Hand-over note after visiting the tank service firm

They clean fish-farm tanks on contract and run a fleet from several depots. They want a tethered underwater crawler that brushes algae off walls and floors and sends the loosened mud ashore. They would take 30 a year.

It travels by van from farm to farm, so one machine must suit them all: rectangular tanks, and round ones from 12 m across, up to 8 m deep, in fresh or brackish water. The fish stay in.

What they need:
- A brushed path at least 440 mm wide, and a crawling speed of at least 0.35 m/s.
- 600 l/min of dirty water through 40 m of their 63 mm bore hose, to a settling tank 1.5 m above the water. Nothing may run back when it stops.
- On a vertical wall it drags hose and tether (100 N) and hangs level. It weighs no more than 8 kg in water there.
- If the power fails on a sloping floor, it stays put.
- It fits a crate of 1,000 x 850 x 380 mm inside and weighs no more than 85 kg dry. A sling lifts it out by both sides; each side must hold 1,000 N.
- Wearing parts are changed at the tank with hand tools.

It runs from our standard shore cabinet, fed with 400 V three-phase. The motors on board may be rated at 2,650 W together. One 40 m tether of 13 cores brings down 400 V three-phase, 230 V three-phase from a single inverter, and 42 V DC. Protection is IP68.

The price they will pay leaves us a works cost of about 15,000 euros each. We are a small machine and sheet-metal shop, and there is no money for moulds or casting patterns.

---

**Holding on to a slimy wall**

The wall is the hard case. At the brief's limit the robot weighs 8 kg in water, 78 N, and hose and tether drag another 100 N, so it must pull 178 N along the wall while something presses it on. Thrusters give roughly 100 N per kilowatt, so a few hundred newtons would eat the whole 2,650 W. The dirty water has to be drawn in anyway, so I let it do the pressing.

The belly is a shallow suction box of 390 x 660 mm. Rubber lips float on the wall along its sides, and end skirts stand 10 mm off it. At 10 l/s the water enters through 2 x 390 x 10 mm = 78 cm2 at 1.3 m/s. With a loss of 1.7 dynamic heads that is 1.4 kPa, and over 0.257 m2 it presses with 360 N.

Two driven wheels with two free ones would use only half of that for grip and need a friction of 178/180, about 1. Tracks use all of it and need 0.49. I take two T10 belts, 50 wide with a soft tread, on 50-tooth pulleys 500 mm apart.

On walls the robot runs sideways round the tank, with a foam float on its upper side. The float slides 70 mm under two hand knobs to trim the robot level, and comes off for floors.

Round tanks bring the wall closer at the brushes than at the pulleys. At 12 m across that is (380² - 250²)/(2 x 6,000) = 6.8 mm. The roller brushes therefore hang in slots that let them up 9 mm, and down 8 mm as the bristles wear.

**Getting the mud ashore**

At 10 l/s the hose runs at 3.2 m/s and loses 0.02 x 40/0.063 x 0.525 = 6.7 m. With the lift of 1.5 m that makes 8.2 m, or 0.8 bar. A pump ashore would have to suck that, and about 7 m is the practical limit. So the pump goes on board and pushes.

A 2.2 kW, 2,900 rpm motor lies lengthwise with a 105 mm semi-open impeller on its shaft. I estimate 9.17 m at 10 l/s, which is 0.90 kW in the water. The five vanes sweep back, so the torque peaks at an estimated 7.1 N m against the rated 7.2. That is too close to rule out an overload with a short hose, so the peak is to be worked out with the seals' friction. There is no room for more: the torque grows with up to the fifth power of the diameter, and 106 mm could ask 7.5 N m. The shaft is 420 stainless because it carries the rotor's flux. A double seal with white oil between its faces keeps the water out.

Water passes from the belly through two slots of 110 x 30 mm into a duct, then to the pump's eye and a 63 mm hose spigot. Rubber flaps on the slots stop the hose from draining back.

**Steering down thirteen cores**

Two geared motors would be the usual drive, but they need two inverters. The cores are also used up: three for the pump, one earth, three for the drive, one for 42 V, two brush returns, one alarm and two for steering. A second three-phase motor makes fourteen.

So one 0.25 kW motor turns a worm and a 50-tooth wheel, and at each end of the wheel's shaft an electromagnetic tooth clutch takes one track along. With its coil off, springs push the clutch into a brake ring. One track then stands while the other pulls, and a dead robot is braked on both. The price is that the tracks can't run against each other.

- Tracks: 178 N at 79.6 mm radius asks 14 N m. The motor gives 0.85 x 50 x 60% = 25.5 N m, and I rate the drive at 24.
- Turning at 10 l/s: at a friction of 0.6 one track grips with 0.6 x 180 = 108 N, which asks 8.6 N m. The drive has the torque; whether the robot comes round on a wall, against scrub, weight and drag, has yet to be worked out.
- Output shafts: at the clutch's 40 N m the belt pulls 503 N. Each shaft runs in two 6004 bearings, good for about 9 kN, and ends in a bush in the side frame.
- Brushes: each 100 W gear motor gives 3 N m at 240 rpm, or 67 N at the bristle tips. The rollers turn opposite ways, so their pulls cancel.

Gear and clutches share a bath of food-grade oil, because the fish stay in.

**A hull without a mould**

A moulded hull would be light and smooth. But a 30,000 euro mould adds 1,000 euros to each robot of the first year, and the brief has no money for it. I build the hull from plate: HDPE side walls, a PP deck and hot-bent PP end covers, round a chassis of two 4 mm 5052 side frames, five 6061 bars and a 10 mm PVC belly.

At 30 a year nearly everything is laser-cut, sawn, turned or milled from stock, so I repeat pieces wherever I can. Both ends are alike, both axle housings are alike, and eight equal acetal halves make all four track pulleys. Motor and gear housings are hard-anodised 6061, with zinc anodes on the frames. Brackets, rail and wet drive shafts are 316.

Rigid foam fills the room between the machinery, and the float is 195 mm high. The pieces add up to about 75 kg and displace an estimated 68.3 litres, which leaves about 7 kg in water. A float of 175 mm would leave 8.2 kg, just over the limit. The drive stands in front to balance the pump motor behind.

Motors, clutches, worm wheel, belts, rollers, bearings, seals and glands are bought.

**Leads, assembly and the tank side**

The tether plugs in beside the hose, and its lead runs to a sealed junction box. The box has its glands in the walls, so its lid is plain and goes on last. Plugs of different voltage are of different kinds. Earth reaches the housings of both mains motors, and bonding leads and serrated washers carry it to frames and rail.

The fitter starts from the belly. The flaps are screwed on from above; bars, junction box, pump, duct and drive from below. Idlers and belts follow, then the frames, rollers, walls, end covers, foam, deck, lid and rail.

A worn track belt opens at its pins, and the new one is threaded in from below once the idler is slackened by 12 mm. With an end cover off, four screws free a roller.

**Where it stands against the brief**

- Brushed path 440 mm: met, 493 mm over the rollers.
- Speed 0.35 m/s: met, 48 rpm x 500 mm = 0.40 m/s.
- 600 l/min through the hose: not shown, and missed by the sum in a 12 m round tank. I estimate 0.90 bar against 0.8, and the losses at inlet, spigot and hose end use nearly all of that margin: 0.53 m at the hose end, (4.7 - 3.2)²/(2 x 9.81) = 0.11 m where the spigot's 52 mm bore widens to the hose, 0.14 m at the skirts and 0.20 m at the slots make 0.98 m. A 104 mm impeller would leave only 9 - 8.17 = 0.83 m for them. At 105 mm it gives 9 x (105/104)² = 9.17 m and leaves 1.00 m. That is 0.02 m to spare on an estimated head. In the round tank the end skirts, even raised by 2 mm, stand 12 - (330² - 250²)/12,000 = 8.1 mm off and lose 0.07 m more. The belly's slots and flaps must therefore be enlarged, and before release flow and motor current are measured with the 40 m hose and with a short one.
- No run-back: to be tested with a full hose.
- Round tanks from 12 m: met for the rollers, 6.8 of 9 mm used, with the end skirts raised by 2 mm. Between the pulleys the wall lies 250²/12,000 = 5.2 mm further off, and whether the side lips keep the suction there must be worked out.
- 8 m depth and IP68: to be tested. The output shafts' water seals are rated at 5 bar.
- Fresh or brackish water: open. Zinc does little in fresh water, so another anode must be chosen.
- Fish in the tank: open. The strip brushes and rollers shield the 10 mm gap under the end skirts from the ends, but nothing screens it from the sides; we must ask how small the fish are, and add a screen if they fit through.
- Pull on the wall: torque met; a friction of 0.49 on algae is to be tested.
- Hanging level, 8 kg in water: to be tested. By my estimate the float balances only 18 mm from its forward stop, so there is little trim left that way.
- Staying put: the brakes are strong enough. Each holds 40/0.0796 = 500 N, more than the robot's whole weight in water. Whether the belts grip a slimy slope with the pump off is to be tested.
- Crate: met, 903 x 741 x 336 mm.
- 85 kg dry: met. The sum of the pieces is about 75 kg, and the first one gets weighed.
- 1,000 N a side: met by the sum for the rail foot. With the sling against an end post, the nearer foot screw takes 1,000 x 154/188 = 819 N, and the 28 x 6 mm rail foot sees 819 N x 24 mm / 168 mm3 = 117 MPa, against about 205 for 316. A 4 mm foot would see 263 MPa there. The frame's 4 mm flange under it is still to be worked out. Before release each side is pulled with 1,000 N at an end post.
- 400 V, 2,650 W, 13 cores: met, 2,200 + 250 + 2 x 100 W.
- Hand tools: met for belts and rollers; for the flaps, inside the duct, a way in has to be found.
- 15,000 euros: not costed. Plate instead of moulds, one drive motor and the repeated pieces serve it.

Two more trade-offs are mine. With a short hose the flow may reach 1,150 l/min and press with about 1,320 N. In a turn one track then grips with 0.6 x 660 = 396 N, which asks 32 N m, more than the rated 24, so the operator raises the end skirts or throttles the hose. And the drive motor could peak at 50 N m, more than one clutch's 40, so the inverter's torque limit is set to 1 N m at the motor. That gives 1 x 50 x 60% = 30 N m at the clutch, and no more than 40 even if the worm runs at 80%.

design.py (build123d, millimetres) builds the pieces and their assembly, and ends with product, the parts list, where each made piece names the folder of its shop programs. Its other words: bodies: what moves as one, the first standing still; joins: how the copies of a body hold; joints: a tree, each at 0 in the pose drawn; holds_by: the pair that keeps a setting, or hand, or load; stops: copies that meet at the end of a range; couples: gears, screws, belts and cables; rolls: how it runs on the floor; cables: drawn only; order: each copy with the way it comes from, and how far; show: about six seconds of the product at work; along: threaded on before the wire is fixed; limbs: a latch, tab or flap that bends as part of its piece; yearly: how many are made in a year; spec: the ratings, loads, sizes and flows of such a product; drives: what moves each axis. Part 1 of 4:

FILE: design.py
"""Aquaculture tank cleaning crawler: two tracks, two roller brushes and a suction pump under a black body, with a lid, a ring rail and a trim float."""

import math
from typing import NamedTuple

from build123d import *


UP, DOWN, RIGHT, LEFT, AFT, FORE = (0, 0, 1), (0, 0, -1), (1, 0, 0), (-1, 0, 0), (0, 1, 0), (0, -1, 0)
BOTH = (1, -1)
LOW = (Align.CENTER, Align.CENTER, Align.MIN)
PITCH = {3: 0.5, 4: 0.7, 5: 0.8, 6: 1, 8: 1.25, 10: 1.5, 12: 1.5, 20: 1.5}  # ISO coarse; M12 and M20 are fine, as on glands to EN 60423
CLEARANCE = {3: 3.4, 4: 4.5, 5: 5.5, 6: 6.6, 8: 9, 10: 11, 12: 13}
SINK = 2.24  # countersink over thread diameter, ISO 10642
FIT = 0.06  # play of spigots and journals, taken off the shaft
BUSH_PLAY = 0.2  # of the wet plastic bushes, taken off the shaft
SLIP = 0.03  # play of keyed hubs and dowels
PRESS = 0.03  # interference of hubs
SEAT_GRIP, JOURNAL_GRIP = 0.02, 0.01  # interference of N7 seats and k5 journals
SEAT_PLAY = 0.02  # of H7 seats
JOURNAL = 20 + JOURNAL_GRIP  # for 6004 and 6204 bearings
O_RING_GROOVE = {2: (1.5, 2.65), 3: (2.5, 4.15)}  # cord: depth, width


class Holes(NamedTuple):
    """Like holes: their mouths, the way in, the drill and its full-diameter depth."""

    points: list
    along: tuple
    d: float
    depth: float
    thread: int = 0
    thread_depth: float = 0
    sink: float = 0
    blind: bool = False
    reamed: bool = False


class Turned(NamedTuple):
    """A round piece along z from start: runs of (diameter, end) or (diameter, last diameter, end), and grooves (diameter, start, width)."""

    start: float
    outside: list
    inside: list = ()
    grooves: list = ()
    inner_grooves: list = ()
    edge: float = 0.5


class Belt(NamedTuple):
    """A timing belt on two like pulleys; back and land lie outside and inside its pitch line."""

    pitch: float
    width: float
    teeth: int
    pulley_teeth: int
    back: float
    land: float
    tooth: tuple  # tip, root, height

    @property
    def radius(self):
        return self.pulley_teeth * self.pitch / (2 * math.pi)

    @property
    def centres(self):
        return (self.teeth - self.pulley_teeth) * self.pitch / 2


class Block(NamedTuple):
    """A block of foam from x on, with notches (from y, to y, top) in its underside, and screws through sleeves."""

    x: float
    t: float
    ends: tuple
    bottom: float
    notches: list
    screw_x: float
    screw_y: tuple

    @property
    def seats(self):
        return [(self.screw_x, y, self.bottom) for y in self.screw_y]


def clear(m, depth, along, points):
    return Holes(points, along, CLEARANCE[m], depth)


def sunk(m, depth, along, points):
    return Holes(points, along, CLEARANCE[m], depth, sink=SINK * m)


def tapped(m, depth, along, points):
    return Holes(points, along, round(m - PITCH[m], 1), depth, m, depth)


def tapped_blind(m, depth, along, points):
    return Holes(points, along, round(m - PITCH[m], 1), depth + math.ceil(3 * PITCH[m]), m, depth, blind=True)


def dowel_seats(d, depth, along, points, blind=True):
    return Holes(points, along, d - SEAT_GRIP, depth, blind=blind, reamed=True)


def dowel_holes(d, depth, along, points, blind=True):
    return Holes(points, along, d + SLIP, depth, blind=blind, reamed=True)


def o_ring_groove(d, middle, cord):
    depth, width = O_RING_GROOVE[cord]
    return d - 2 * depth, middle - width / 2, width


def groove_middles(shape):
    return [z + width / 2 for _, z, width in shape.grooves]


def circle_of(count, radius, z, first=0):
    return [(radius * math.cos(a), radius * math.sin(a), z) for a in (math.radians(first + 360 * k / count) for k in range(count))]


def mirrored(quarter):
    """The whole outline, from the points of its first quarter, anticlockwise."""
    half = [*quarter, *[(-x, y) for x, y in quarter[::-1]]]
    return [*half, *[(-x, -y) for x, y in half]]


# Body
BODY_W, BODY_L = 600, 800
BODY_Z, DECK_TOP = 24, 210
SKIN = 5  # deck and end covers
DECK_Z = DECK_TOP - SKIN
DECK_Y = 378  # seam between deck and end cover
WAIST_X, WAIST_Y = 278, 205
WAIST_STEP = BODY_W / 2 - WAIST_X  # depth of the waist, with flanks at 45 degrees
WAIST_R = 3.5  # router's radius in the deck's waist
DECK_SCREWS = [(294, 361), (294, 256), (272, 182), (272, 75)]
VENT_D = 50  # air vents, half under the rail feet
OPENING = [((55, -22), 52), ((98, -88), 40)]  # round the spigot, round the plug
EDGE_GUARD, EDGE_GUARD_WALL = (44, 6.5), 1.5  # long and wide; on the edge of the opening, where the plug leans over it
DECK_HATCH, DECK_HATCH_AT = (134, 60, 12), (71, -89)  # under the lid, so that the deck drops over plug and clamp
CAN_HOLE_D = 110  # the drive motor reaches up through the deck into the lid

# Side walls
WALL_T = 12
WALL_X = WAIST_X - WALL_T
WALL_Y = BODY_L / 2 - SKIN
WALL_RECESS_Y = 228  # from here outward the wall is hollowed for axle ends and screw heads
WALL_REBATE = (5, 14)  # deep and high, over the heads of the bar screws
WALL_POCKET = (14, 5)  # across and deep, over the anode's nut
WALL_HOLLOWS, WALL_HOLLOW_Z, WALL_HOLLOW_R = [(15, 128), (240, 376)], (34, 188), 11  # pockets in the inner face, fore and aft, that leave a skin
INSERT_D, INSERT_L = 5, 8  # M4 inserts for the screws of deck and end covers
WALL_SCREWS = [(y, z) for y in (-150, 150) for z in (55, 180)]
STUD_Y, STUD_Z, STUD_D = 144, 115, 12
STUD_THREAD, STUD_PITCH = (-15, 6), 1.75  # the knob is locked on its stud, and screws it into the frame; both come off with the float
STUD_NUT = (17, 3, 20.6, 8.5)  # self-clinching M12: hole, length of shank, body, height

# End covers, noses, guards and strip brushes; the rear end is as the front
COVER_R = 12
COVER_SCREW_Z = (36, 103, 171)
COVER_SCREW_X = BODY_W / 2 - WALL_T / 2
COVER_TOP_SCREWS = [(x, -386) for x in (-235, 0, 235)]
COVER_TOP_SINK = 11.5  # the heads lie below the surface
PORT_D, PORT_X, PORT_Z = 40, (-238, 0, 238), 170
BAFFLE_W, BAFFLE_H, BAFFLE_Z, BAFFLE_GAP = 522, 42, 168, 3  # lets water and air through the ports, and keeps fingers out
COVER_WINDOW_W, COVER_WINDOW_Z = 524, 120
NOSE_W, NOSE_OUT, NOSE_LIP, NOSE_LEAN = 558, 41, 22, 22
NOSE_LAND = 1  # at the thin top edge
NOSE_H = NOSE_LIP + (NOSE_OUT - NOSE_LAND) / math.tan(math.radians(NOSE_LEAN))
NOSE_HOLLOW = (522, 36, 28)  # wide, high and deep, for the roller
NOSE_SCREWS = [(s * 272, z) for s in BOTH for z in (14, 60)]
GUARD_W, GUARD_H, GUARD_T, GUARD_R = 542, 92, 1, 8
GUARD_UP = 53  # its middle, up the slope from the lip
GUARD_RECESS, GUARD_PLAY, GUARD_LEDGE = 1.2, 0.4, 9
GUARD_HOLE, GUARD_PITCH, GUARD_COLUMNS, GUARD_ROWS = 4, 7, 44, 6  # columns and rows to each side of the middle
GUARD_STEP = GUARD_PITCH * math.cos(math.radians(30))
GUARD_SCREWS = [(c * GUARD_STEP, s * GUARD_ROWS * GUARD_PITCH) for c in (-42, -22, 0, 22, 42) for s in BOTH] + [(s * GUARD_COLUMNS * GUARD_STEP, 0) for s in BOTH]
GUARD_PILOT, GUARD_SCREW_L = 2.2, 9.5  # for 2.9 mm tapping screws; the top row goes on into the end cover
STRIP_L, STRIP_T, STRIP_H, STRIP_Z = 176, 7, 11, 29  # the floor bends the bristles 2 mm; drawn straight and that much shorter
STRIP_X, STRIP_SCREW_X, STRIP_SCREW_UP = (-182, 0, 182), 74, 6.5
TUFT_PITCH, TUFT_SPLAY = 6, 7
SLOPE = Plane(Location((0, -NOSE_OUT, NOSE_LIP), (90 - NOSE_LEAN, 0, 0)) * Pos(0, GUARD_UP))

# Lid
LID_QUARTER = [(210, 234), (285, 319), (285, 375)]
LID_H, LID_BEVEL = 35, 15
LID_WAIST_R = 5.5
TOP_PLATE_T = 1.5
LID_T = LID_H - TOP_PLATE_T
LID_SCREWS = [(a * 124, b * 174) for a in BOTH for b in BOTH]
LID_WASHER = (25, 6.4, 1.5)
LID_POST_D = 16
LID_WINDOW, LID_WINDOW_X = (230, 250, 30), 35  # under the opening of the top plate

# Rail
RAIL_X, RAIL_Y, RAIL_Z, RAIL_R = 234, 333, 326, 80
RAIL_D, RAIL_WALL = 20, 2
RAIL_SEAM_X, RAIL_SEAM_Y = 100, 180
POST_Y = (-60, 0, 60)
POST_HORN = 4  # the coped posts end this far under the rail's middle
FOOT_W, FOOT_L, FOOT_T, FOOT_R, FOOT_SCREW_Y = 28, 212, 6, 10, 94
POST_L = RAIL_Z - DECK_TOP - FOOT_T
WELD_VENT, WELD_GAP = 5, 0.1

# Float
FLOAT_W, FLOAT_L, FLOAT_H, FLOAT_Z = 110, 726, 195, 28
FLOAT_CLIP, FLOAT_EDGE = 40, 3
FLOAT_TRAVEL = 70
FLOAT_GAP = 0.5  # to the ends of the side wall
TONGUE_Y = WAIST_Y - FLOAT_TRAVEL / 2 - 2
FLOAT_SLOT, FLOAT_WINDOW, FLOAT_WINDOW_Z, FLOAT_GATE = 12.5, 72, 76, 36
FLOAT_SLOTS = [(s * STUD_Y, STUD_Z - FLOAT_Z) for s in BOTH]
KNOB_D, KNOB_H = 32, 29  # DIN 319 E32
KNOB_WASHER = (24, 13, 2.5)
FLOAT_LINER_T, FLOAT_LINER_L, FLOAT_LINER_PLAY = 3, 30, 0.1  # bonded into the mouth of each slot and painted over; it bears the washer, and spreads the clamp over 59 cm2 of foam

# Spigot and tether plug
SPIGOT_X, SPIGOT_Y, SPIGOT_TOP = 52, -30, 285
SPIGOT_D, SPIGOT_NECK, SPIGOT_BORE = 63, 60, 52  # for 2.5 inch hose
SPIGOT_RIBS, SPIGOT_RIB, SPIGOT_RIB_PITCH = 3, 7, 13
PLUG_FACE, PLUG_LEAN = (32, -89, 285), 45
PLUG_BODY = Turned(-146, [(20, -75), (20, 22, -55), (22, 30, -18), (35, -11), (31, -8), (34, -6), (31, 0)], edge=0.8)
PLUG_LUGS, PLUG_LUG, PLUG_LUG_R, PLUG_LUG_Z = 10, (3, 5, 5), 17, -14.5  # round the collar
PLUG_GUIDE, *PLUG_PINS = [*circle_of(10, 11.5, 0), *circle_of(4, 4.5, 0)]  # the guide pin takes one place of the outer ring, so the socket fits one way only
PLUG_GUIDE_D, PLUG_GUIDE_L = 5, 16
PLUG_PIN_D, PLUG_PIN_ROOT, PLUG_PIN_TIP = 3, 8, 6  # a rubber root and a bare tip
PLUG_EARTH_PIN, PLUG_EARTH_LEAD = 4, 1.5  # it makes first and breaks last
PLUG = Location(Plane(origin=PLUG_FACE, x_dir=AFT, z_dir=(-math.sin(math.radians(PLUG_LEAN)), 0, math.cos(math.radians(PLUG_LEAN)))))

# Chassis: two side frames, three low bars, two top bars and the belly
FRAME_T, FRAME_BEND = 4, 5
FRAME_X = WALL_X - FRAME_T
FRAME_Y, FRAME_Z, FRAME_R = WALL_Y - 1, 18, 8
FRAME_FLANGE_X, FRAME_FLANGE_Y, FRAME_RELIEF, FRAME_VENT = 210, 340, 5, 22
KEEL_Y, KEEL_Z, KEEL_RAMP = 310, 8, 20  # the frames reach down beside the tracks, and keep fingers from the nips
FRAME_RELIEF_Z = DECK_Z - FRAME_T - FRAME_BEND - 3
FRAME_NOTCH = (368, 66)  # the lower corners are open from this y and below this z, to let the brush shafts out
FRAME_WINDOWS = [((35, 115), (55, 170)), ((178, 325), (118, 175))]  # from y to y and from z to z, fore and aft
CLINCH_NUT = (8.7, 0.9, 11, 4)  # self-clinching M6: hole, length of shank, body, height
BAR_W, BAR_H, BAR_R, BAR_SCREW = 30, 15, 5, 9
BELLY_W, BELLY_L, BELLY_T, BELLY_Z = 390, 660, 10, 12
BELLY_TOP = BELLY_Z + BELLY_T
BAR_TOP = BELLY_TOP + BAR_H
LOW_BAR_Y = (-162, SPIGOT_Y, 140)
BELLY_SCREW_X, PUMP_SCREW_X = 150, 48
BAR_DOWEL, BELLY_DOWEL, PUMP_DOWEL = (4, 12), (5, 20), (5, 30)  # ISO 2338: into the frames, into the belly, and on up into volute and saddle
DOWEL_X, DOWEL_DOWN = 25, 8
BOND_X = (95, 124)  # the bonding leads of pump and lid on the rear low bar, and of the drive on the front one
COIL_R, COIL_PITCH, COIL_TURNS = 16, 8, 6  # of the lid's bonding lead, which stretches as the deck is lifted off
BELLY_SLOT, BELLY_SLOT_X, BELLY_SLOT_Y = (110, 30), 75, -117
# The side skirts are lips that float on the floor: they lie flatter as the tread wears, and the suction draws them down where the tracks ride high
SKIRT_X, SKIRT_T, SKIRT_FOOT, SKIRT_REACH, SKIRT_TIP = 171, 2, 7, 27, 0.8  # foot and reach from the screws
SKIRT_SECTION = [(-SKIRT_FOOT, 0), (SKIRT_FOOT + SKIRT_T / 2, 0), (SKIRT_REACH + SKIRT_TIP, BELLY_Z - SKIRT_TIP), (SKIRT_REACH, BELLY_Z), (SKIRT_FOOT, SKIRT_T), (-SKIRT_FOOT, SKIRT_T)]
SKIRT_SCREW_Y = (-300, -180, -60, 60, 180, 300)
CLAMP_T, SKIRT_STRIP_W = 2, 12
# The end skirts throttle the inflow, so that the suction under the belly presses the robot to a wall
END_SKIRT_T, END_SKIRT_H, END_SKIRT_GAP = 3, 14, 10
END_SKIRT_TRAVEL = 4  # they stand in the middle of their slots: down for a long hose, up as the tread wears or for a round wall
END_SKIRT_SCREW_X, END_SKIRT_SCREW_Z = (-175, -75, 75, 175), BELLY_Z + BELLY_T / 2
ANODE_Z, ANODE_D, ANODE_T = 110, 50, 12

CORE_L, CORE_Z, CORE_T, CORE_HOLE = 260, (46, 155), 62, 60  # inside each track, with a hole round the anode
WALL_CORE_Y, WALL_CORE_Z, WALL_CORE_T, WALL_CORE_HOLE = (-350, -230), (26, 202), 20, 28  # in the front hollow of each side wall, with a hole round the axle's end
BLOCK_TOP, BLOCK_R, BLOCK_SLEEVE, BLOCK_WELL = 199, 11, (12, 6.4, 45), 28
BUOYANCY_BLOCK = Block(-198, 113, (-360, 275), BAR_TOP, [(-370, -331, 96), (-299, -201, 134), (-147, -71, 130), (218, 285, 110)], -120, LOW_BAR_Y[1:])  # over roller, axle housing, duct and hanger
FRONT_BLOCK = Block(118, 80, (-324, -146), BELLY_TOP, [(-281, -219, 116), (-179, -140, 45)], 158, (-302, -199))  # over axle housing and low bar

# Tracks: T10 belts to ISO 17396; each closes with pins, so that a new one is threaded in from below once the idler is slack
TRACK = Belt(10, 50, 150, 50, 5.42, 1, (3.5, 5.3, 2.5))
AXLE_Y, AXLE_Z = TRACK.centres / 2, 85
DRIVE_Y, IDLER_Y = -AXLE_Y, AXLE_Y  # the drive in front balances the pump motor behind
PULLEY_D, PULLEY_HALF, PULLEY_BORE = 157.1, 28.5, 20
PULLEY_FLANGE_D, PULLEY_FLANGE_T = 161, 2.5  # the flanges stay off the floor until the 4 mm tread is gone
PULLEY_GAP, PULLEY_FLANK, PULLEY_TIP_R = 6.57, 25, 0.8  # the T10 tooth gap of ISO 17396: width at the rim, flank, tip radius
PULLEY_ROOT_R = 2.6  # its floor is round, under the belt's tooth
PULLEY_ROOT_AT = PULLEY_D / 2 - (PULLEY_GAP / 2 - PULLEY_ROOT_R / math.cos(math.radians(PULLEY_FLANK))) / math.tan(math.radians(PULLEY_FLANK))
PULLEY_HUB_R, PULLEY_RIM_R, PULLEY_SPOKE, PULLEY_WEB, PULLEY_POCKET_R, PULLEY_SCREW_R = 20, 70, 6, 8, 5.5, 46
PULLEY = Turned(0, [(PULLEY_D, PULLEY_HALF - PULLEY_FLANGE_T), (PULLEY_FLANGE_D, PULLEY_HALF)], [(PULLEY_BORE, PULLEY_HALF)])
TRACK_X = FRAME_X - 2 - PULLEY_HALF
KEY, KEY_SHAFT, KEY_HUB = 6, 3.5, 2.8  # DIN 6885 for a 20 mm shaft
SLIDE_RAIL, SLIDE_RAIL_BEVEL = (44, 350, 12), 3  # 1 mm clear of the belt: the pulleys carry the robot, and the rail backs the belt over bumps
IDLER_D, IDLER_JOURNAL, IDLER_END = 22, 18, 284
TENSION_TRAVEL = (12, 3)  # forward, to free the belt, and aft
TENSION_BLOCK, TENSION_Y, TENSION_SCREW_Z = (16, 16, 40), IDLER_Y + 42, 13
TENSION_X = WALL_X + TENSION_BLOCK[0] / 2
IDLER_SLOT_Y = IDLER_Y + (TENSION_TRAVEL[1] - TENSION_TRAVEL[0]) / 2
# Two hangers on the idler axle hold the belly's rear end up against the suction; the axle slides in their slots as the belts are tensioned
HANGER_X, HANGER_W, HANGER_H, HANGER_T, HANGER_R = 140, 48, 84, 20, 6
HANGER_PLAY, HANGER_LEAD_IN, HANGER_SCREW = 0.2, 0.5, 14

# Worm drive with two clutches; z of the round pieces runs outward along the axle
# Gear and clutches share one bath of 0.2 l of food-grade synthetic oil, VG 220, filled to the upper plug
MODULE, WHEEL_TEETH, WHEEL_W, WORM_PITCH_D = 1.6, 50, 14, 20  # DIN 3976, one start, right hand
FLANK = math.tan(math.radians(20))
WORM_LEAD, WHEEL_PITCH_D = math.pi * MODULE, WHEEL_TEETH * MODULE
WORM_OFFSET = (WORM_PITCH_D + WHEEL_PITCH_D) / 2
WORM_D, WORM_ROOT_D, WORM_ROOT_W, WORM_L = WORM_PITCH_D + 2 * MODULE, WORM_PITCH_D - 2.5 * MODULE, 1.1, 28
WHEEL_D, WHEEL_BORE, WHEEL_BACKLASH = 85, 22, 0.1
CASE_W, CASE_FRONT, CASE_R, CASE_TOP, CASE_BACK, CASE_LEDGE = 88, 58, 30, 62, 70, (110, 48)
CASE_FOOT = BELLY_TOP - AXLE_Z
CASE_BORE, CASE_LAND_D, CASE_LAND = 90, WHEEL_D + 1, 14
CASE_SCREW_R, CASE_FOOT_Y, CASE_LEAD_IN = 52, (-40, 56), 0.4
CASE_FOOT_SCREWS = [(s * 28, y) for s in BOTH for y in CASE_FOOT_Y]
OIL_PLUG_Z, OIL_SEAL = (20, -30), (18, 12.7, 1.5)  # level and drain; DIN 908 M12 x 1.5 on a bonded seal
LOWER_BEARING_Z, UPPER_BEARING_Z, CAN_Z = -34, 42, 53
NEEDLE_BEARING_BORE, NEEDLE_BEARING_OD, NEEDLE_BEARING_L = 14, 20, 12  # HK1412, in an R7 seat; it leaves the worm free along its axis
NEEDLE_BEARING_NEEDLE, NEEDLE_BEARING_N, NEEDLE_BEARING_WALL = 2, 19, 1.0
CAN_PILOT, CAN_D, CAN_TOP, CAN_LID_T, CAN_LID_SCREW_R = 64, 106, 151, 4, 49
CAN_FLANGE_D, CAN_FLANGE_T = 132, 7
CAN_SCREWS = [(a * 30, b * 52) for a in BOTH for b in BOTH]
CASE_WORM_BORES = [  # diameter, floor; seats of a 6202 bearing, which the can's pilot holds down, and of the needle bearing
    (CAN_PILOT, CAN_Z),
    (35 + SEAT_PLAY, UPPER_BEARING_Z),
    (27, LOWER_BEARING_Z + NEEDLE_BEARING_L + 0.5),
    (NEEDLE_BEARING_OD - PRESS, LOWER_BEARING_Z - 0.2),
    (16, LOWER_BEARING_Z - 2),
]
DRIVE_STATOR_D, DRIVE_GAP_D, DRIVE_STATOR_Z, DRIVE_STACK, DRIVE_WINDING = 90, 48, 92, 36, 13
DRIVE_ROTOR_BORE, DRIVE_ROTOR_KEY = 10, (3, 1.8, 1.4, 25)  # DIN 6885: width, depth in shaft, depth in hub, length
DRIVE_STACK_END = DRIVE_STATOR_Z + DRIVE_STACK
CAN_SEAL_TOP, CAN_FLOOR, CAN_GLAND_Z, CAN_FLAT, CAN_FLAT_W = 63, 66, 73, 52, 24
CLUTCH_Z, CLUTCH_D, CLUTCH_TEETH_Z, CLUTCH_SCREW_R = 29, 66, 76, 27
DOGS, DOG_H, DOG_TIP, DOG_L, DOG_FLANK = 50, 0.4, 1, 5, 15  # the flanks lean by more than the angle of friction, so they let go under load
CLUTCH_NEUTRAL, ARMATURE_T = 0.2, 8  # the armature is clear of the rotor by this before it meets the brake
CLUTCH_POLE, CLUTCH_AIR = (53, 38), 0.1  # the rotor's pole face stands up inside its teeth; across 1.1 mm the coil pulls 230 N when hot, against springs of 150 N
CLUTCH_LIFT = 2 * DOG_H + CLUTCH_NEUTRAL
ARMATURE_Z = CLUTCH_TEETH_Z + DOG_H
BRAKE_FACE = ARMATURE_Z + ARMATURE_T + DOG_H + CLUTCH_LIFT
CLUTCH_GLAND_Z, CLUTCH_FLAT, CLUTCH_FLAT_W = 58, 45, 28  # over the coil, which stands still
CLUTCH_PLUG, CLUTCH_SOCKET = (8, 11), 5  # it goes in through the gland's hole, and the gland holds it down
CLUTCH_ROOM_D, BRAKE_Z, BRAKE_SCREW_R = 78, 90, 31.5
BRAKE_T = BRAKE_Z - BRAKE_FACE
CLUTCH_BORE, SHIELD_DOWEL, SHIELD_DOWEL_R, SHIELD_DOWEL_OUT = 19, (3, 10), 42, 4
CAP_GAP = 0.1  # under the flange of the axle housing, so that its spigot clamps the shield
OUTPUT_BEARING_Z, OUTPUT_SEAL_Z = (104, 165), (180, 189)
PULLEY_CLIP_Z = TRACK_X - PULLEY_HALF - 1.3
WORM_JOURNAL, WORM_SHOULDER_D, WORM_CLIP_D, WORM_SEAL_SEAT = 15, 19, 14.3, 26  # stiff enough to hold the overhung rotor against its magnetic pull
WORM_FOOT_D, WORM_NECK, WORM_NECK_END, WORM_SEAL_D = NEEDLE_BEARING_BORE - JOURNAL_GRIP, 15.5, 18, WORM_JOURNAL - SLIP
WORM = Turned(
    LOWER_BEARING_Z,
    [(WORM_FOOT_D, -WORM_L / 2 - 2), (14, 18, -WORM_L / 2), (WORM_D, WORM_L / 2), (18, WORM_NECK, WORM_L / 2 + 1), (WORM_NECK, WORM_NECK_END)]
    + [(WORM_NECK, WORM_SHOULDER_D, WORM_NECK_END + 4), (WORM_SHOULDER_D, UPPER_BEARING_Z), (WORM_JOURNAL + 0.6, WORM_JOURNAL + 0.2, UPPER_BEARING_Z + 0.2)]  # no sharp corner for the quench
    + [(WORM_JOURNAL + JOURNAL_GRIP, CAN_Z), (WORM_SEAL_D, DRIVE_STATOR_Z), (DRIVE_ROTOR_BORE - SLIP, DRIVE_STACK_END + 4)],
    grooves=[(WORM_CLIP_D, CAN_Z, 1.1), (9.6, DRIVE_STACK_END, 1.1)],  # DIN 471
    edge=0.4,
)
WHEEL_HUB = (-WHEEL_W / 2 - 2, CASE_LAND - 0.1)  # from the shaft's collar to the right bearing
WHEEL = Turned(WHEEL_HUB[0], [(36, -WHEEL_W / 2), (WHEEL_D, WHEEL_W / 2), (36, WHEEL_HUB[1] - 1), (27, WHEEL_HUB[1])], [(WHEEL_BORE, WHEEL_HUB[1])], edge=0.4)
CROSS_JOURNAL_END = CASE_LAND + 11.5
CROSS_SHAFT = Turned(-CLUTCH_TEETH_Z, [(CLUTCH_BORE, -CROSS_JOURNAL_END), (JOURNAL, -CASE_LAND), (27, WHEEL_HUB[0]), (WHEEL_BORE - SLIP, CASE_LAND), (JOURNAL, CROSS_JOURNAL_END), (CLUTCH_BORE, CLUTCH_TEETH_Z)])
CLUTCH_KEYS, WHEEL_KEYS = [(s * 64, 20) for s in BOTH], [(2.5, 20)]  # middle, length
SHIELD = Turned(CASE_LAND, [(CASE_BORE - FIT, CLUTCH_Z)], [(42 + SEAT_PLAY, CASE_LAND + 12), (36, CLUTCH_Z)])  # it slides over a 6004 bearing
AXLE_HOUSING = Turned(
    CLUTCH_Z,
    [(CASE_BORE - FIT, CASE_W / 2 + CAP_GAP), (118, CASE_W / 2 + 10), (92, 93), (92, 52, 113), (52, 198)],
    [(CLUTCH_ROOM_D, BRAKE_Z), (50, 98), (42 + SEAT_PLAY, OUTPUT_BEARING_Z[1] + 12), (30, OUTPUT_SEAL_Z[0]), (35, OUTPUT_SEAL_Z[1]), (40, 198)],  # two 6004 bearings slide in; a seal for the oil, grease, a seal for the water
    [o_ring_groove(CASE_BORE, 39, 3)],
    [(44.5, OUTPUT_BEARING_Z[0] - 1.85, 1.85)],  # DIN 472
    edge=0.8,
)
OUTPUT_SHAFT = Turned(
    CLUTCH_TEETH_Z + 1,
    [(JOURNAL, OUTPUT_BEARING_Z[0] + 12), (25, OUTPUT_BEARING_Z[1]), (JOURNAL, OUTPUT_BEARING_Z[1] + 12), (20 - FIT, TRACK_X + PULLEY_HALF), (20 - BUSH_PLAY, FRAME_X + 8)],
    grooves=[(19, PULLEY_CLIP_Z, 1.3)],  # DIN 471
)
OUTPUT_KEYS = [(89, 20), (TRACK_X, 50)]
CAN = Turned(
    CAN_Z,
    [(CAN_PILOT - FIT, CASE_TOP), (CAN_FLANGE_D, CASE_TOP + CAN_FLANGE_T), (CAN_D, CAN_TOP)],
    [(WORM_SEAL_SEAT + 3, CAN_SEAL_TOP - 7.5), (WORM_SEAL_SEAT, CAN_SEAL_TOP), (WORM_SEAL_SEAT - 4, CAN_FLOOR), (DRIVE_STATOR_D - 3, DRIVE_STATOR_Z), (DRIVE_STATOR_D + 0.05, CAN_TOP)],  # a 15 x 26 x 7 seal keeps the oil from the motor
    [o_ring_groove(CAN_PILOT, 57.5, 2)],
)
CAN_LID = Turned(CAN_TOP - 7, [(DRIVE_STATOR_D - FIT, CAN_TOP), (CAN_D, CAN_TOP + CAN_LID_T)], grooves=[o_ring_groove(DRIVE_STATOR_D, CAN_TOP - 3.5, 2)])
IDLER_AXLE = Turned(-IDLER_END, [(IDLER_JOURNAL - BUSH_PLAY, 1 + PULLEY_HALF - TRACK_X), (IDLER_D, TRACK_X - PULLEY_HALF - 1), (IDLER_JOURNAL - BUSH_PLAY, IDLER_END)])

# Roller brushes and their drives
BRUSH_Y, BRUSH_D, BRUSH_CORE, BRUSH_HALF = 380, 90, 40, 246  # a 94 mm roller, drawn all round as the floor presses it
BRUSH_Z = BRUSH_D / 2
BRUSH_HALF_X = (-136, 111)
BRUSH_ROWS, BRUSH_TUFT_PITCH, BRUSH_SCREW_SEAT = 8, 12, 15
BRUSH_BELT = Belt(5, 10, 73, 30, 0.58, 0.42, (1.8, 2.65, 1.2))  # T5 to ISO 17396
BRUSH_SHAFT_D, BRUSH_JOURNAL, BRUSH_KEY = 14, 12, (4, 2.5, 1.8, 20)  # DIN 6885: width, depth in shaft, depth in hub, length
BRUSH_PULLEY_D, BRUSH_PULLEY_L, BRUSH_PULLEY_SCREW_Z, BRUSH_BELT_Z = 46.9, 23, 4, 15.5
BRUSH_PULLEY = Turned(0, [(34, 8), (51, 9.5), (BRUSH_PULLEY_D, 21.5), (51, BRUSH_PULLEY_L)], [(BRUSH_JOURNAL, BRUSH_PULLEY_L)], edge=0.3)
BRUSH_PULLEY_X = FRAME_X - 1.5 - BRUSH_PULLEY_L
BRUSH_BUSH_SEAT, BRUSH_SHOULDER, BRUSH_END = 14, WALL_X - 1.5, WALL_X + 8
BRUSH_PULLEY_END = BRUSH_PULLEY_X + BRUSH_PULLEY_L
BRUSH_SHAFT = Turned(
    -BRUSH_END,
    [(BRUSH_JOURNAL - BUSH_PLAY, -BRUSH_SHOULDER), (BRUSH_SHAFT_D, BRUSH_PULLEY_X), (BRUSH_JOURNAL - FIT, BRUSH_PULLEY_END)]
    + [(BRUSH_JOURNAL - FIT, BRUSH_JOURNAL - BUSH_PLAY, BRUSH_PULLEY_END + 2), (BRUSH_JOURNAL - BUSH_PLAY, BRUSH_END)],
    edge=0.4,
)
THRUST_RING = (18, 12.1, BRUSH_SHOULDER - BRUSH_PULLEY_END)
BRUSH_MOTOR_X, BRUSH_MOTOR_RISE, BRUSH_MOTOR_D, BRUSH_MOTOR_L = 229, 105, 60, 160
BRUSH_BELT_SLOPE = math.asin(BRUSH_MOTOR_RISE / BRUSH_BELT.centres)
BRUSH_MOTOR_AT = (BRUSH_MOTOR_X, BRUSH_BELT.centres * math.cos(BRUSH_BELT_SLOPE) - BRUSH_Y, BRUSH_Z + BRUSH_MOTOR_RISE)
BRUSH_MOTOR_PILOT, BRUSH_MOTOR_SCREW_R, BRUSH_MOTOR_GLAND = 28, 23, (120, 49)  # gland: from the face, from the axis
# Each roller hangs in two plates outside the frames. Two screws hold each plate; on the drive side they also clamp spacer and motor bracket, inside the belt's loop
PLATE_T, PLATE_R, PLATE_SCREW_Y, PLATE_SCREW_Z, PLATE_SCREW = 5, 12, 367, 105, 7
BRUSH_WEAR, BRUSH_RISE = 8, 9  # slots in the frames let roller and motor down together as the bristles wear, and up for the walls of round tanks from 10 m across
BRACKET_T, BRACKET_FOOT, BELT_TRAVEL = 4, 10, (6, 2)  # slots in the bracket let the motor down, to free the belt, and up
SPACER_L = FRAME_X - BRUSH_MOTOR_X - BRACKET_T
PLATE_SCREWS = [(BRUSH_Y - PLATE_SCREW_Y + s * PLATE_SCREW, PLATE_SCREW_Z - BRUSH_Z) for s in BOTH]  # from the roller's axis
BRACKET_SCREWS = [(y - BRUSH_Y - BRUSH_MOTOR_AT[1], z - BRUSH_MOTOR_RISE) for y, z in PLATE_SCREWS]  # from the motor's axis

# Pump; z of the round pieces runs aft from the volute's back face
VOLUTE_R, VOLUTE_L, VOLUTE_BACK = 80, 72, 10
PUMP_Y, PUMP_Z = SPIGOT_Y + VOLUTE_L / 2, BAR_TOP + VOLUTE_R
VOLUTE_NECK_X, VOLUTE_FOOT_X, VOLUTE_CORNER = 92, 62, 12
CHAMBER_R, CHAMBER_X, OUTLET_FLOOR = 62, 3, 8
PUMP_BOLT_R, TIE_ROD_R, TIE_ROD_L, TIE_ROD_OUT, SEAL_NOSE = 72, 74, 245, 10, 56
SPIGOT_PILOT, SPIGOT_PILOT_L, SPIGOT_FLANGE_D, SPIGOT_FLANGE_T, SPIGOT_SCREW_R = 62, 9, 94, 6, 40
SPIGOT_H = SPIGOT_TOP - PUMP_Z - VOLUTE_R
SUCTION_COVER_T, EYE_D = 5, 70
STATOR_D, GAP_D, STATOR_Z, STACK, WINDING, WINDING_D = 130, 72, 63, 110, 20, 110  # the active part of an IEC 90L motor
TUBE_D, TUBE_START, TUBE_END = 140, 39, 212
PUMP_RIM, PUMP_PILOT, PUMP_BOSS_D, PUMP_RECESS_D = 8, 9, 60, 120  # of bearing housing and cap, which are hollowed round their bosses for the winding and its leads
CAP_RIB, CAP_RECESS_R = 16, 6.5  # a rib stays for the earth screw
TUBE_RIB_D, TUBE_RIB_Z, TUBE_EARTH_R = 100, (196, 202), 55  # the rib takes the earth screws; the leads are joined in the room behind it
STATOR_SHRINK, ROTOR_BORE = 0.08, 26  # tube and rotor go on hot
STATOR_PIN, STATOR_PIN_R = (4, 40), 62  # ISO 8752; two pass through the tube's shoulder into the yoke, and hold and earth the stator however hot the tube
STRAP_FLAT, STRAP_FLAT_W, STRAP_W = TUBE_D / 2 - 0.5, 10, 12  # a strap bonds seal housing and bearing housing to the cap
SEAL_D, SEAL_Z, SEAL_L, SEAL_STOP_D = 40, -7, 38, 34  # two seals in one cartridge
OIL_ROOM_D, OIL_ROOM_Z, PUMP_PLUG_FLAT = 112, (5, 21), 69  # 0.15 l of white oil lies between the two seals; water in it shows at the plug
PUMP_BEARING_Z = (34, TUBE_END - 20)  # both bearings slide into their seats, and each takes the thrust one way
PUMP_GLAND_R, OIL_FLAT_W = 42, 20
STRAP_Z = (sum(OIL_ROOM_Z) / 2, TUBE_START - PUMP_RIM / 2, TUBE_END + PUMP_RIM / 2)
IMPELLER_D, IMPELLER_Z, IMPELLER_H, IMPELLER_PLATE, IMPELLER_HUB, IMPELLER_BORE = 105, -12, 28, 4, 36, 16
IMPELLER_EYE, IMPELLER_GAP = 50, 1  # the vanes stand on the plate at the hub's front, and run this close to the suction cover
VANE_TOP = VOLUTE_L + IMPELLER_Z - IMPELLER_GAP
IMPELLER_BLANK = Turned(0, [(IMPELLER_HUB, IMPELLER_H - IMPELLER_PLATE), (IMPELLER_D, VANE_TOP)], [(IMPELLER_BORE, IMPELLER_H), (IMPELLER_EYE, VANE_TOP)])
VANES, VANE_T, VANE_NOSE_R = 5, 4, 28
VANE_ANGLES = (30, 20)  # to the tangent, at nose and rim; swept back, so that no flow overloads the motor
IMPELLER_KEY = (5, 3, 2.3, 20)  # DIN 6885 for a 16 mm shaft: width, depth in shaft, depth in hub, length
PUMP_THREAD_Z = (-56, IMPELLER_Z - IMPELLER_H + 1)
SEAL_HOUSING = Turned(
    -VOLUTE_BACK,
    [(SEAL_NOSE - FIT, 0), (TUBE_D, TUBE_START - PUMP_RIM)],
    [(SEAL_STOP_D, SEAL_Z - 0.2), (SEAL_D, OIL_ROOM_Z[0] - 3), (SEAL_D, SEAL_D + 2, OIL_ROOM_Z[0]), (OIL_ROOM_D, OIL_ROOM_Z[1]), (STATOR_D, TUBE_START - PUMP_RIM)],
)
BEARING_HOUSING = Turned(
    OIL_ROOM_Z[1],
    [(STATOR_D - FIT, TUBE_START - PUMP_RIM), (TUBE_D, TUBE_START), (STATOR_D - FIT, TUBE_START + PUMP_PILOT)],
    [(SEAL_D + 2, SEAL_D, OIL_ROOM_Z[1] + 3), (SEAL_D, SEAL_Z + SEAL_L), (SEAL_STOP_D, PUMP_BEARING_Z[0]), (47 + SEAT_PLAY, TUBE_START + PUMP_PILOT)],  # seats of the seal and a 6204 bearing
    [o_ring_groove(STATOR_D, z, 3) for z in (TUBE_START - PUMP_RIM - 5, TUBE_START + PUMP_PILOT / 2)],
)
SEAL_CARTRIDGE = Turned(SEAL_Z, [(SEAL_D - FIT, SEAL_Z + SEAL_L)], [(25.9, SEAL_Z + SEAL_L)], [o_ring_groove(SEAL_D, z, 2) for z in (SEAL_Z + 4, SEAL_Z + SEAL_L - 3.5)])
MOTOR_TUBE = Turned(
    TUBE_START,
    [(TUBE_D, TUBE_END)],
    [(STATOR_D, STATOR_Z - 12), (STATOR_D, STATOR_D - STATOR_SHRINK, STATOR_Z - 4), (STATOR_D - STATOR_SHRINK, STATOR_Z + STACK), (WINDING_D + 6, TUBE_RIB_Z[0]), (TUBE_RIB_D, TUBE_RIB_Z[1]), (STATOR_D, TUBE_END)],
    edge=1,
)
PUMP_CAP = Turned(
    PUMP_BEARING_Z[1],
    [(PUMP_BOSS_D - 2, TUBE_END - PUMP_PILOT), (STATOR_D - FIT, TUBE_END), (2 * VOLUTE_R, TUBE_END + PUMP_RIM)],
    [(47 + SEAT_PLAY, PUMP_BEARING_Z[1] + 14.3), (38, PUMP_BEARING_Z[1] + 17)],  # with room for the shaft to grow as it warms
    [o_ring_groove(STATOR_D, TUBE_END - PUMP_PILOT / 2, 3)],
)
PUMP_SHAFT = Turned(
    PUMP_THREAD_Z[0],
    [(10, PUMP_THREAD_Z[1]), (IMPELLER_BORE - SLIP, IMPELLER_Z + 1), (20 - SLIP, PUMP_BEARING_Z[0])]  # the nut clamps impeller, sleeve and bearing, clear of the step
    + [(JOURNAL, PUMP_BEARING_Z[0] + 14), (ROTOR_BORE, STATOR_Z + STACK), (30, PUMP_BEARING_Z[1] - 6), (27, PUMP_BEARING_Z[1]), (JOURNAL, PUMP_BEARING_Z[1] + 14)],
    grooves=[(7.7, PUMP_THREAD_Z[1] - 3.15, 3.15)],
)
SPIGOT = Turned(
    -SPIGOT_PILOT_L,
    [(SPIGOT_PILOT - 0.1, 0), (SPIGOT_FLANGE_D, SPIGOT_FLANGE_T)]
    + [run for top in (SPIGOT_H - k * SPIGOT_RIB_PITCH for k in range(SPIGOT_RIBS)[::-1]) for run in ((SPIGOT_NECK, top - SPIGOT_RIB - 3), (SPIGOT_NECK, SPIGOT_D, top - SPIGOT_RIB), (SPIGOT_D, top - 1.5), (SPIGOT_D, SPIGOT_NECK, top))],
    [(SPIGOT_BORE, SPIGOT_H)],
    [o_ring_groove(SPIGOT_PILOT, -SPIGOT_PILOT_L / 2, 2)],
    edge=0.8,
)
SADDLE_W, SADDLE_T, SADDLE_H, SADDLE_NOTCH = 120, 25, 40, 12

# Suction duct and its non-return flaps
GASKET_T, GASKET_GAP, GASKET_D = 4, 2.7, 100
DUCT_W, DUCT_SIDE, DUCT_R, DUCT_DEPTH, DUCT_WALL, DUCT_BACK = 300, 60, 52, 64, 10, 8
DUCT_Y = PUMP_Y - VOLUTE_L - SUCTION_COVER_T - GASKET_GAP
DUCT_AXIS = PUMP_Z - BELLY_TOP
DUCT_FOOT_SCREWS = [(s * (DUCT_W - DUCT_WALL) / 2, z) for s in BOTH for z in (14, 40)] + [(s * DUCT_R, DUCT_BACK / 2) for s in BOTH]
DUCT_LID_Y, DUCT_TONGUE = DUCT_Y - DUCT_DEPTH - SKIN / 2, 2.5  # the lid's lower edge stands in a groove of the belly, on a sponge seal
DUCT_GROOVE = (DUCT_W + SKIN + 0.4, SKIN + 0.4, DUCT_TONGUE + GASKET_GAP)
DUCT_FLANK = math.degrees(math.atan2(DUCT_AXIS - DUCT_SIDE, DUCT_W / 2) + math.asin(DUCT_R / math.hypot(DUCT_W / 2, DUCT_AXIS - DUCT_SIDE)))
FLAP, FLAP_SCREW_Y = (124, 53, 2), -88  # held along its aft edge, it opens away from the duct's back wall
FLAP_STRIP_W, FLAP_SCREW_X = 11, (-45, 0, 45)
FLAP_ROOT, FLAP_LIFT = FLAP_STRIP_W / 2 + 3.5, 65  # where it bends, from its screws; degrees
FLAP_PLATE = (FLAP[0], 35, 3)  # spans the slot, and bears the water in the hose

# Plug bracket and clamp
PLUG_CLAMP, PLUG_CLAMP_BORE, PLUG_CLAMP_GAP, PLUG_CLAMP_SCREW, PLUG_CLAMP_SINK = (48, 30, 18), 19.6, 0.6, 16.5, (11, 7)  # each half; DIN 3015-1, group 3
PLUG_CLAMP_BACK = 102  # from the plug's face, as near as the top plate lets it
PLUG_CLAMP_AT = PLUG * Location(Plane(origin=(0, 0, -PLUG_CLAMP_BACK), x_dir=AFT, z_dir=LEFT))
PLUG_CLAMP_SCREWS = [(PLUG_CLAMP_AT * Pos(s * PLUG_CLAMP_SCREW, 0)).position for s in BOTH]
PLUG_BRACKET_T, PLUG_BRACKET_Y = 5, PUMP_Y - VOLUTE_L
PLUG_BRACKET_OUTLINE = [(79, 142), (101, 142), (127, 226), (117, 236), (84, 203), (84, 194), (79, 189)]  # x and z, clear of suction cover and spigot
PLUG_BRACKET_SCREWS = [(85, 150), (85, 174)]

# Junction box and board
# The leads come in through the walls, above the mated plugs, and get their own plugs once they are through; the lid goes on last
BOX_AT, BOX, BOX_R = (145, 55, BELLY_TOP), (92, 126, 112), 8
BOX_ROOM, BOX_ROOM_R, BOX_FLOOR, BOX_LID_T = (72, 106), 16, 13, 10
BOX_SCREWS = [(a * 40, b * 57) for a in BOTH for b in BOTH]
BOX_SEAL_OUT, BOX_SEAL_CORD, BOX_SEAL_GROOVE = 4, 2.5, (3.4, 1.9)
BOARD, BOARD_R, BOARD_SPACER = (68, 102, 1.6), 14, 4
BOARD_SCREWS = [(a * 27, b * 42) for a in BOTH for b in BOTH]
BOARD_EARTH_Y = -8
BOARD_HEADERS = {  # pin 1, in the board's axes
    "400 V in": (8, BOARD_EARTH_Y),
    "pump": (25, BOARD_EARTH_Y),
    "230 V in": (-28, BOARD_EARTH_Y),
    "drive": (-11, BOARD_EARTH_Y),
    "42 V in": (2, 12),
    "front brush": (-27, 32.5),
    "rear brush": (-27, 12),
    "right clutch": (-5, 43),
    "left clutch": (10, 43),
    "pump heat": (27, 30),
    "drive heat": (27, 22),
}
BOX_GLAND_HIGH, BOX_GLAND_LOW, BOX_GLAND_DEPTH = 92, 64, 18
SHEATH_IN = 22  # from the gland's seat to where the cores of tether, pump and drive part
BOX_GLANDS = {  # thread, front (-1) or rear (1) wall, x, z
    "tether": (20, -1, -8, BOX_GLAND_HIGH),
    "pump": (20, 1, -23, BOX_GLAND_HIGH),
    "drive": (12, -1, 23, BOX_GLAND_HIGH),
    "right clutch": (12, -1, 3, BOX_GLAND_LOW),
    "left clutch": (12, -1, -20, BOX_GLAND_LOW),
    "front brush": (12, -1, 26, BOX_GLAND_LOW),
    "rear brush": (12, 1, 11, BOX_GLAND_HIGH),
}
GLAND = {12: (14, 19, 6, 6.5), 20: (24, 24, 7, 13)}  # thread: spanner, height, thread length, largest cable

STUD_SHOULDER = WALL_T + WAIST_STEP + FLOAT_W + KNOB_WASHER[2]
FLOAT_STUD = Turned(STUD_THREAD[0], [(STUD_D, STUD_SHOULDER), (8, STUD_SHOULDER + 11)], grooves=[(6, STUD_SHOULDER, 2.65)], edge=0.8)
LID_POST = Turned(0, [(LID_POST_D, LID_T)])

# Holes, in each piece's own axes
DECK_HOLES = sunk(4, SKIN, DOWN, [(a * x, b * y, SKIN) for x, y in DECK_SCREWS for a in BOTH for b in BOTH])
DECK_POST_HOLES = clear(6, SKIN, DOWN, [(x, y, SKIN) for x, y in LID_SCREWS])
DECK_RAIL_HOLES = clear(6, SKIN, DOWN, [(a * RAIL_X, b * FOOT_SCREW_Y, SKIN) for a in BOTH for b in BOTH])
WALL_HOLES = sunk(4, WALL_T, LEFT, [(WALL_T, y, z) for y, z in WALL_SCREWS])
WALL_STUD_HOLES = clear(STUD_D, WALL_T, LEFT, [(WALL_T, s * STUD_Y, STUD_Z) for s in BOTH])
WALL_EDGE_HOLES = [
    Holes([(x - WALL_X, s * y, DECK_Z) for x, y in DECK_SCREWS for s in BOTH], DOWN, INSERT_D, INSERT_L + 2, blind=True),
    *[Holes([(COVER_SCREW_X - WALL_X, s * WALL_Y, z) for z in COVER_SCREW_Z], (0, -s, 0), INSERT_D, INSERT_L + 2, blind=True) for s in BOTH],
]
COVER_HOLES = clear(4, SKIN, AFT, [(s * COVER_SCREW_X, 0, z) for s in BOTH for z in COVER_SCREW_Z])
COVER_NOSE_HOLES = clear(4, SKIN, FORE, [(x, SKIN, BODY_Z + z) for x, z in NOSE_SCREWS])
COVER_TOP_HOLES = sunk(4, SKIN, DOWN, [(x, BODY_L / 2 + y, DECK_TOP) for x, y in COVER_TOP_SCREWS])._replace(sink=COVER_TOP_SINK)
NOSE_BACK_HOLES = tapped_blind(4, 13, FORE, [(x, 0, z) for x, z in NOSE_SCREWS])
NOSE_STRIP_HOLES = tapped(3, NOSE_OUT - NOSE_HOLLOW[2], AFT, [(x + s * STRIP_SCREW_X, -NOSE_OUT, STRIP_Z + STRIP_SCREW_UP - BODY_Z) for x in STRIP_X for s in BOTH])
NOSE_GUARD_HOLES = Holes([tuple(SLOPE.from_local_coords((x, y, -GUARD_RECESS))) for x, y in GUARD_SCREWS], tuple(-SLOPE.z_dir), GUARD_PILOT, GUARD_SCREW_L, blind=True)
COVER_GUARD_HOLES = Holes([(x, y, BODY_Z + z) for x, y, z in NOSE_GUARD_HOLES.points if y > -GUARD_SCREW_L], NOSE_GUARD_HOLES.along, GUARD_PILOT, GUARD_SCREW_L + 2)
LID_POST_HOLES = [tapped_blind(6, 15, DOWN, [(0, 0, LID_T)]), tapped_blind(6, 13, UP, [(0, 0, 0)])]
RAIL_VENTS = Holes([(0, y, -RAIL_D / 2) for y in POST_Y], UP, WELD_VENT, 3)

FRAME_BAR_POINTS = [(y + s * BAR_SCREW, BELLY_TOP + BAR_H / 2) for y in LOW_BAR_Y for s in BOTH] + [(e * DECK_Y + s * BAR_SCREW, DECK_Z - BAR_H / 2) for e in BOTH for s in BOTH]
TENSION_POINTS = [(TENSION_Y, AXLE_Z + s * TENSION_SCREW_Z) for s in BOTH]
BAR_END_HOLES = [tapped_blind(6, 14, (-e, 0, 0), [(e * FRAME_X, s * BAR_SCREW, BAR_H / 2) for s in BOTH]) for e in BOTH]
BAR_END_DOWELS = [dowel_seats(BAR_DOWEL[0], BAR_DOWEL[1] - FRAME_T + 1, (-e, 0, 0), [(e * FRAME_X, 0, BAR_H / 2)]) for e in BOTH]
LOW_BAR_HOLES = [
    tapped(6, BAR_H, DOWN, [(s * BELLY_SCREW_X, 0, BAR_H) for s in BOTH]),
    clear(6, BAR_H, DOWN, [(s * PUMP_SCREW_X, 0, BAR_H) for s in BOTH]),
    clear(5, BAR_H, DOWN, [(s * TRACK_X, 0, BAR_H) for s in BOTH]),
    tapped(6, BAR_H, DOWN, [(BUOYANCY_BLOCK.screw_x, 0, BAR_H)]),
    tapped(6, BAR_H, DOWN, [(x, 0, BAR_H) for x in BOND_X]),
    dowel_seats(BELLY_DOWEL[0], BAR_H, DOWN, [(s * DOWEL_X, 0, BAR_H) for s in BOTH], blind=False),
]
TOP_BAR_HOLES = tapped(4, BAR_H, DOWN, [(x, DECK_Y + y, BAR_H) for x, y in COVER_TOP_SCREWS])
BELLY_BAR_HOLES = sunk(6, BELLY_T, UP, [(s * BELLY_SCREW_X, y, 0) for y in LOW_BAR_Y for s in BOTH])
BELLY_PUMP_HOLES = sunk(6, BELLY_T, UP, [(s * PUMP_SCREW_X, y, 0) for y in LOW_BAR_Y[1:] for s in BOTH])
BELLY_DRIVE_HOLES = sunk(6, BELLY_T, UP, [(x, DRIVE_Y - y, 0) for x, y in CASE_FOOT_SCREWS])
BELLY_HANGER_HOLES = sunk(6, BELLY_T, UP, [(a * HANGER_X, IDLER_SLOT_Y + b * HANGER_SCREW, 0) for a in BOTH for b in BOTH])
BELLY_DOWEL_HOLES = dowel_holes(BELLY_DOWEL[0], BELLY_T, UP, [(s * DOWEL_X, y, 0) for y in LOW_BAR_Y for s in BOTH] + [(0, DRIVE_Y - y, 0) for y in CASE_FOOT_Y], blind=False)
BELLY_DUCT_HOLES = sunk(4, BELLY_T, UP, [(x, DUCT_Y - z, 0) for x, z in DUCT_FOOT_SCREWS])
BELLY_BOX_HOLES = sunk(5, BELLY_T, UP, [(BOX_AT[0] + x, BOX_AT[1] + y, 0) for x, y in BOX_SCREWS])
BELLY_BLOCK_HOLES = tapped(6, BELLY_T, UP, [(x, y, 0) for x, y, _ in FRONT_BLOCK.seats])
BELLY_FLAP_HOLES = tapped(4, BELLY_T, UP, [(s * BELLY_SLOT_X + x, FLAP_SCREW_Y, 0) for s in BOTH for x in FLAP_SCREW_X])
BELLY_SKIRT_HOLES = tapped(4, BELLY_T, UP, [(s * SKIRT_X, y, 0) for s in BOTH for y in SKIRT_SCREW_Y])
BELLY_FACE_HOLES = [BELLY_BAR_HOLES, BELLY_PUMP_HOLES, BELLY_DRIVE_HOLES, BELLY_HANGER_HOLES, BELLY_DUCT_HOLES, BELLY_BOX_HOLES, BELLY_BLOCK_HOLES, BELLY_FLAP_HOLES, BELLY_SKIRT_HOLES, BELLY_DOWEL_HOLES]
SKIRT_HOLES = clear(4, SKIRT_T, DOWN, [(y, 0, SKIRT_T) for y in SKIRT_SCREW_Y])
BELLY_END_HOLES = [tapped_blind(4, 13, (0, -s, 0), [(x, s * BELLY_L / 2, BELLY_T / 2) for x in END_SKIRT_SCREW_X]) for s in BOTH]
SLIDE_RAIL_HOLES = tapped(5, SLIDE_RAIL[2], DOWN, [(0, y, SLIDE_RAIL[2]) for y in LOW_BAR_Y])
TENSION_BLOCK_HOLES = [tapped(5, TENSION_BLOCK[0], RIGHT, [(-TENSION_BLOCK[0] / 2, 0, s * TENSION_SCREW_Z) for s in BOTH]), clear(6, TENSION_BLOCK[1], AFT, [(0, -TENSION_BLOCK[1] / 2, 0)])]
HANGER_HOLES = tapped_blind(6, 17, AFT, [(s * HANGER_SCREW, 0, HANGER_T / 2) for s in BOTH])
IDLER_AXLE_HOLES = tapped(6, IDLER_JOURNAL, AFT, [(0, -IDLER_JOURNAL / 2, s * TENSION_X) for s in BOTH])
PULLEY_HOLES = [clear(4, PULLEY_WEB, DOWN, circle_of(3, PULLEY_SCREW_R, PULLEY_WEB, 30)), tapped(4, PULLEY_WEB, DOWN, circle_of(3, PULLEY_SCREW_R, PULLEY_WEB, 90))]

CASE_SIDE_HOLES = [tapped_blind(6, 12, (-s, 0, 0), [(s * CASE_W / 2, y, z) for y, z, _ in circle_of(4, CASE_SCREW_R, 0, 45)]) for s in BOTH]
CASE_FOOT_HOLES = tapped_blind(6, 12, UP, [(x, y, CASE_FOOT) for x, y in CASE_FOOT_SCREWS])
CASE_DOWEL_HOLES = dowel_seats(BELLY_DOWEL[0], BELLY_DOWEL[1] - DOWEL_DOWN + 1, UP, [(0, y, CASE_FOOT) for y in CASE_FOOT_Y])
CASE_OIL_HOLES = tapped_blind(12, 15, AFT, [(0, -CASE_FRONT, z) for z in OIL_PLUG_Z])._replace(depth=36)
CASE_CAN_HOLES = tapped_blind(6, 10, DOWN, [(x, WORM_OFFSET + y, CASE_TOP) for x, y in CAN_SCREWS])
CASE_BOND_HOLE = tapped_blind(6, 10, DOWN, [(-36, -20, CASE_TOP)])
CAN_FLANGE_HOLES = clear(6, CAN_FLANGE_T, DOWN, [(x, y, CASE_TOP + CAN_FLANGE_T) for x, y in CAN_SCREWS])
CAN_RIM_HOLES = tapped_blind(4, 10, DOWN, circle_of(4, CAN_LID_SCREW_R, CAN_TOP, 45))
CAN_GLAND_HOLE = tapped(12, 10, LEFT, [(CAN_FLAT, 0, CAN_GLAND_Z)])
CAN_EARTH_HOLE = tapped_blind(4, 6, DOWN, [(0, 21, CAN_FLOOR)])
CAN_LID_HOLES = clear(4, CAN_LID_T, DOWN, circle_of(4, CAN_LID_SCREW_R, CAN_TOP + CAN_LID_T, 45))
BRAKE_HOLES = tapped_blind(4, 8, UP, circle_of(3, BRAKE_SCREW_R, BRAKE_Z, 60))
SHIELD_DOWEL_HOLE = dowel_seats(SHIELD_DOWEL[0], SHIELD_DOWEL[1] - SHIELD_DOWEL_OUT + 1, DOWN, [(-SHIELD_DOWEL_R, 0, CLUTCH_Z)])
HOUSING_DOWEL_HOLE = Holes(SHIELD_DOWEL_HOLE.points, UP, SHIELD_DOWEL[0] + 0.2, SHIELD_DOWEL_OUT + 0.5, blind=True)
SHIELD_HOLES = sunk(4, CLUTCH_Z - CASE_LAND, UP, circle_of(3, CLUTCH_SCREW_R, CASE_LAND, 60))
CLUTCH_FIELD_HOLES = tapped_blind(4, 8, UP, circle_of(3, CLUTCH_SCREW_R, CLUTCH_Z, 60))
CLUTCH_SOCKET_HOLE = Holes([(CLUTCH_D / 2, 0, CLUTCH_GLAND_Z)], LEFT, CLUTCH_PLUG[0] + FIT, CLUTCH_SOCKET)
AXLE_HOUSING_HOLES = clear(6, 10, DOWN, circle_of(4, CASE_SCREW_R, CASE_W / 2 + 10, 45))
CLUTCH_GLAND_HOLE = tapped(12, 8, LEFT, [(CLUTCH_FLAT, 0, CLUTCH_GLAND_Z)])

BRUSH_SHAFT_HOLES = tapped(5, BRUSH_SHAFT_D, LEFT, [(BRUSH_SHAFT_D / 2, 0, x) for x in BRUSH_HALF_X])
BRUSH_PULLEY_HOLES = [tapped(5, 11, (-x, -y, 0), [(17 * x, 17 * y, BRUSH_PULLEY_SCREW_Z)]) for x, y in ((1, 0), (0, 1))]
BRUSH_MOTOR_HOLES = tapped_blind(5, 10, DOWN, circle_of(4, BRUSH_MOTOR_SCREW_R, 0, 45))
PLATE_HOLES = [tapped(6, PLATE_T, DOWN, [(x, y, PLATE_T) for x, y in PLATE_SCREWS]), Holes([(0, 0, PLATE_T)], DOWN, BRUSH_BUSH_SEAT, PLATE_T, reamed=True)]
SPACER_HOLES = clear(6, SPACER_L, RIGHT, [(0, s * PLATE_SCREW, 0) for s in BOTH])

VOLUTE_FRONT_HOLES = tapped_blind(5, 13, DOWN, circle_of(4, PUMP_BOLT_R, VOLUTE_L))
VOLUTE_BACK_HOLES = tapped_blind(6, 17, UP, circle_of(4, TIE_ROD_R, 0))
VOLUTE_TOP_HOLES = tapped_blind(5, 12, FORE, [(SPIGOT_X + x, VOLUTE_R, VOLUTE_L / 2 + z) for x, z, _ in circle_of(4, SPIGOT_SCREW_R, 0, 45)])
VOLUTE_FOOT_HOLES = tapped_blind(6, 17, AFT, [(s * PUMP_SCREW_X, -VOLUTE_R, VOLUTE_L / 2) for s in BOTH])
VOLUTE_BRACKET_HOLES = tapped_blind(5, 17, DOWN, [(x, z - PUMP_Z, VOLUTE_L) for x, z in PLUG_BRACKET_SCREWS])
PUMP_DOWEL_DEPTH = PUMP_DOWEL[1] - DOWEL_DOWN - BAR_H + 2
VOLUTE_DOWEL_HOLES = dowel_holes(PUMP_DOWEL[0], PUMP_DOWEL_DEPTH, AFT, [(s * DOWEL_X, -VOLUTE_R, VOLUTE_L / 2) for s in BOTH])
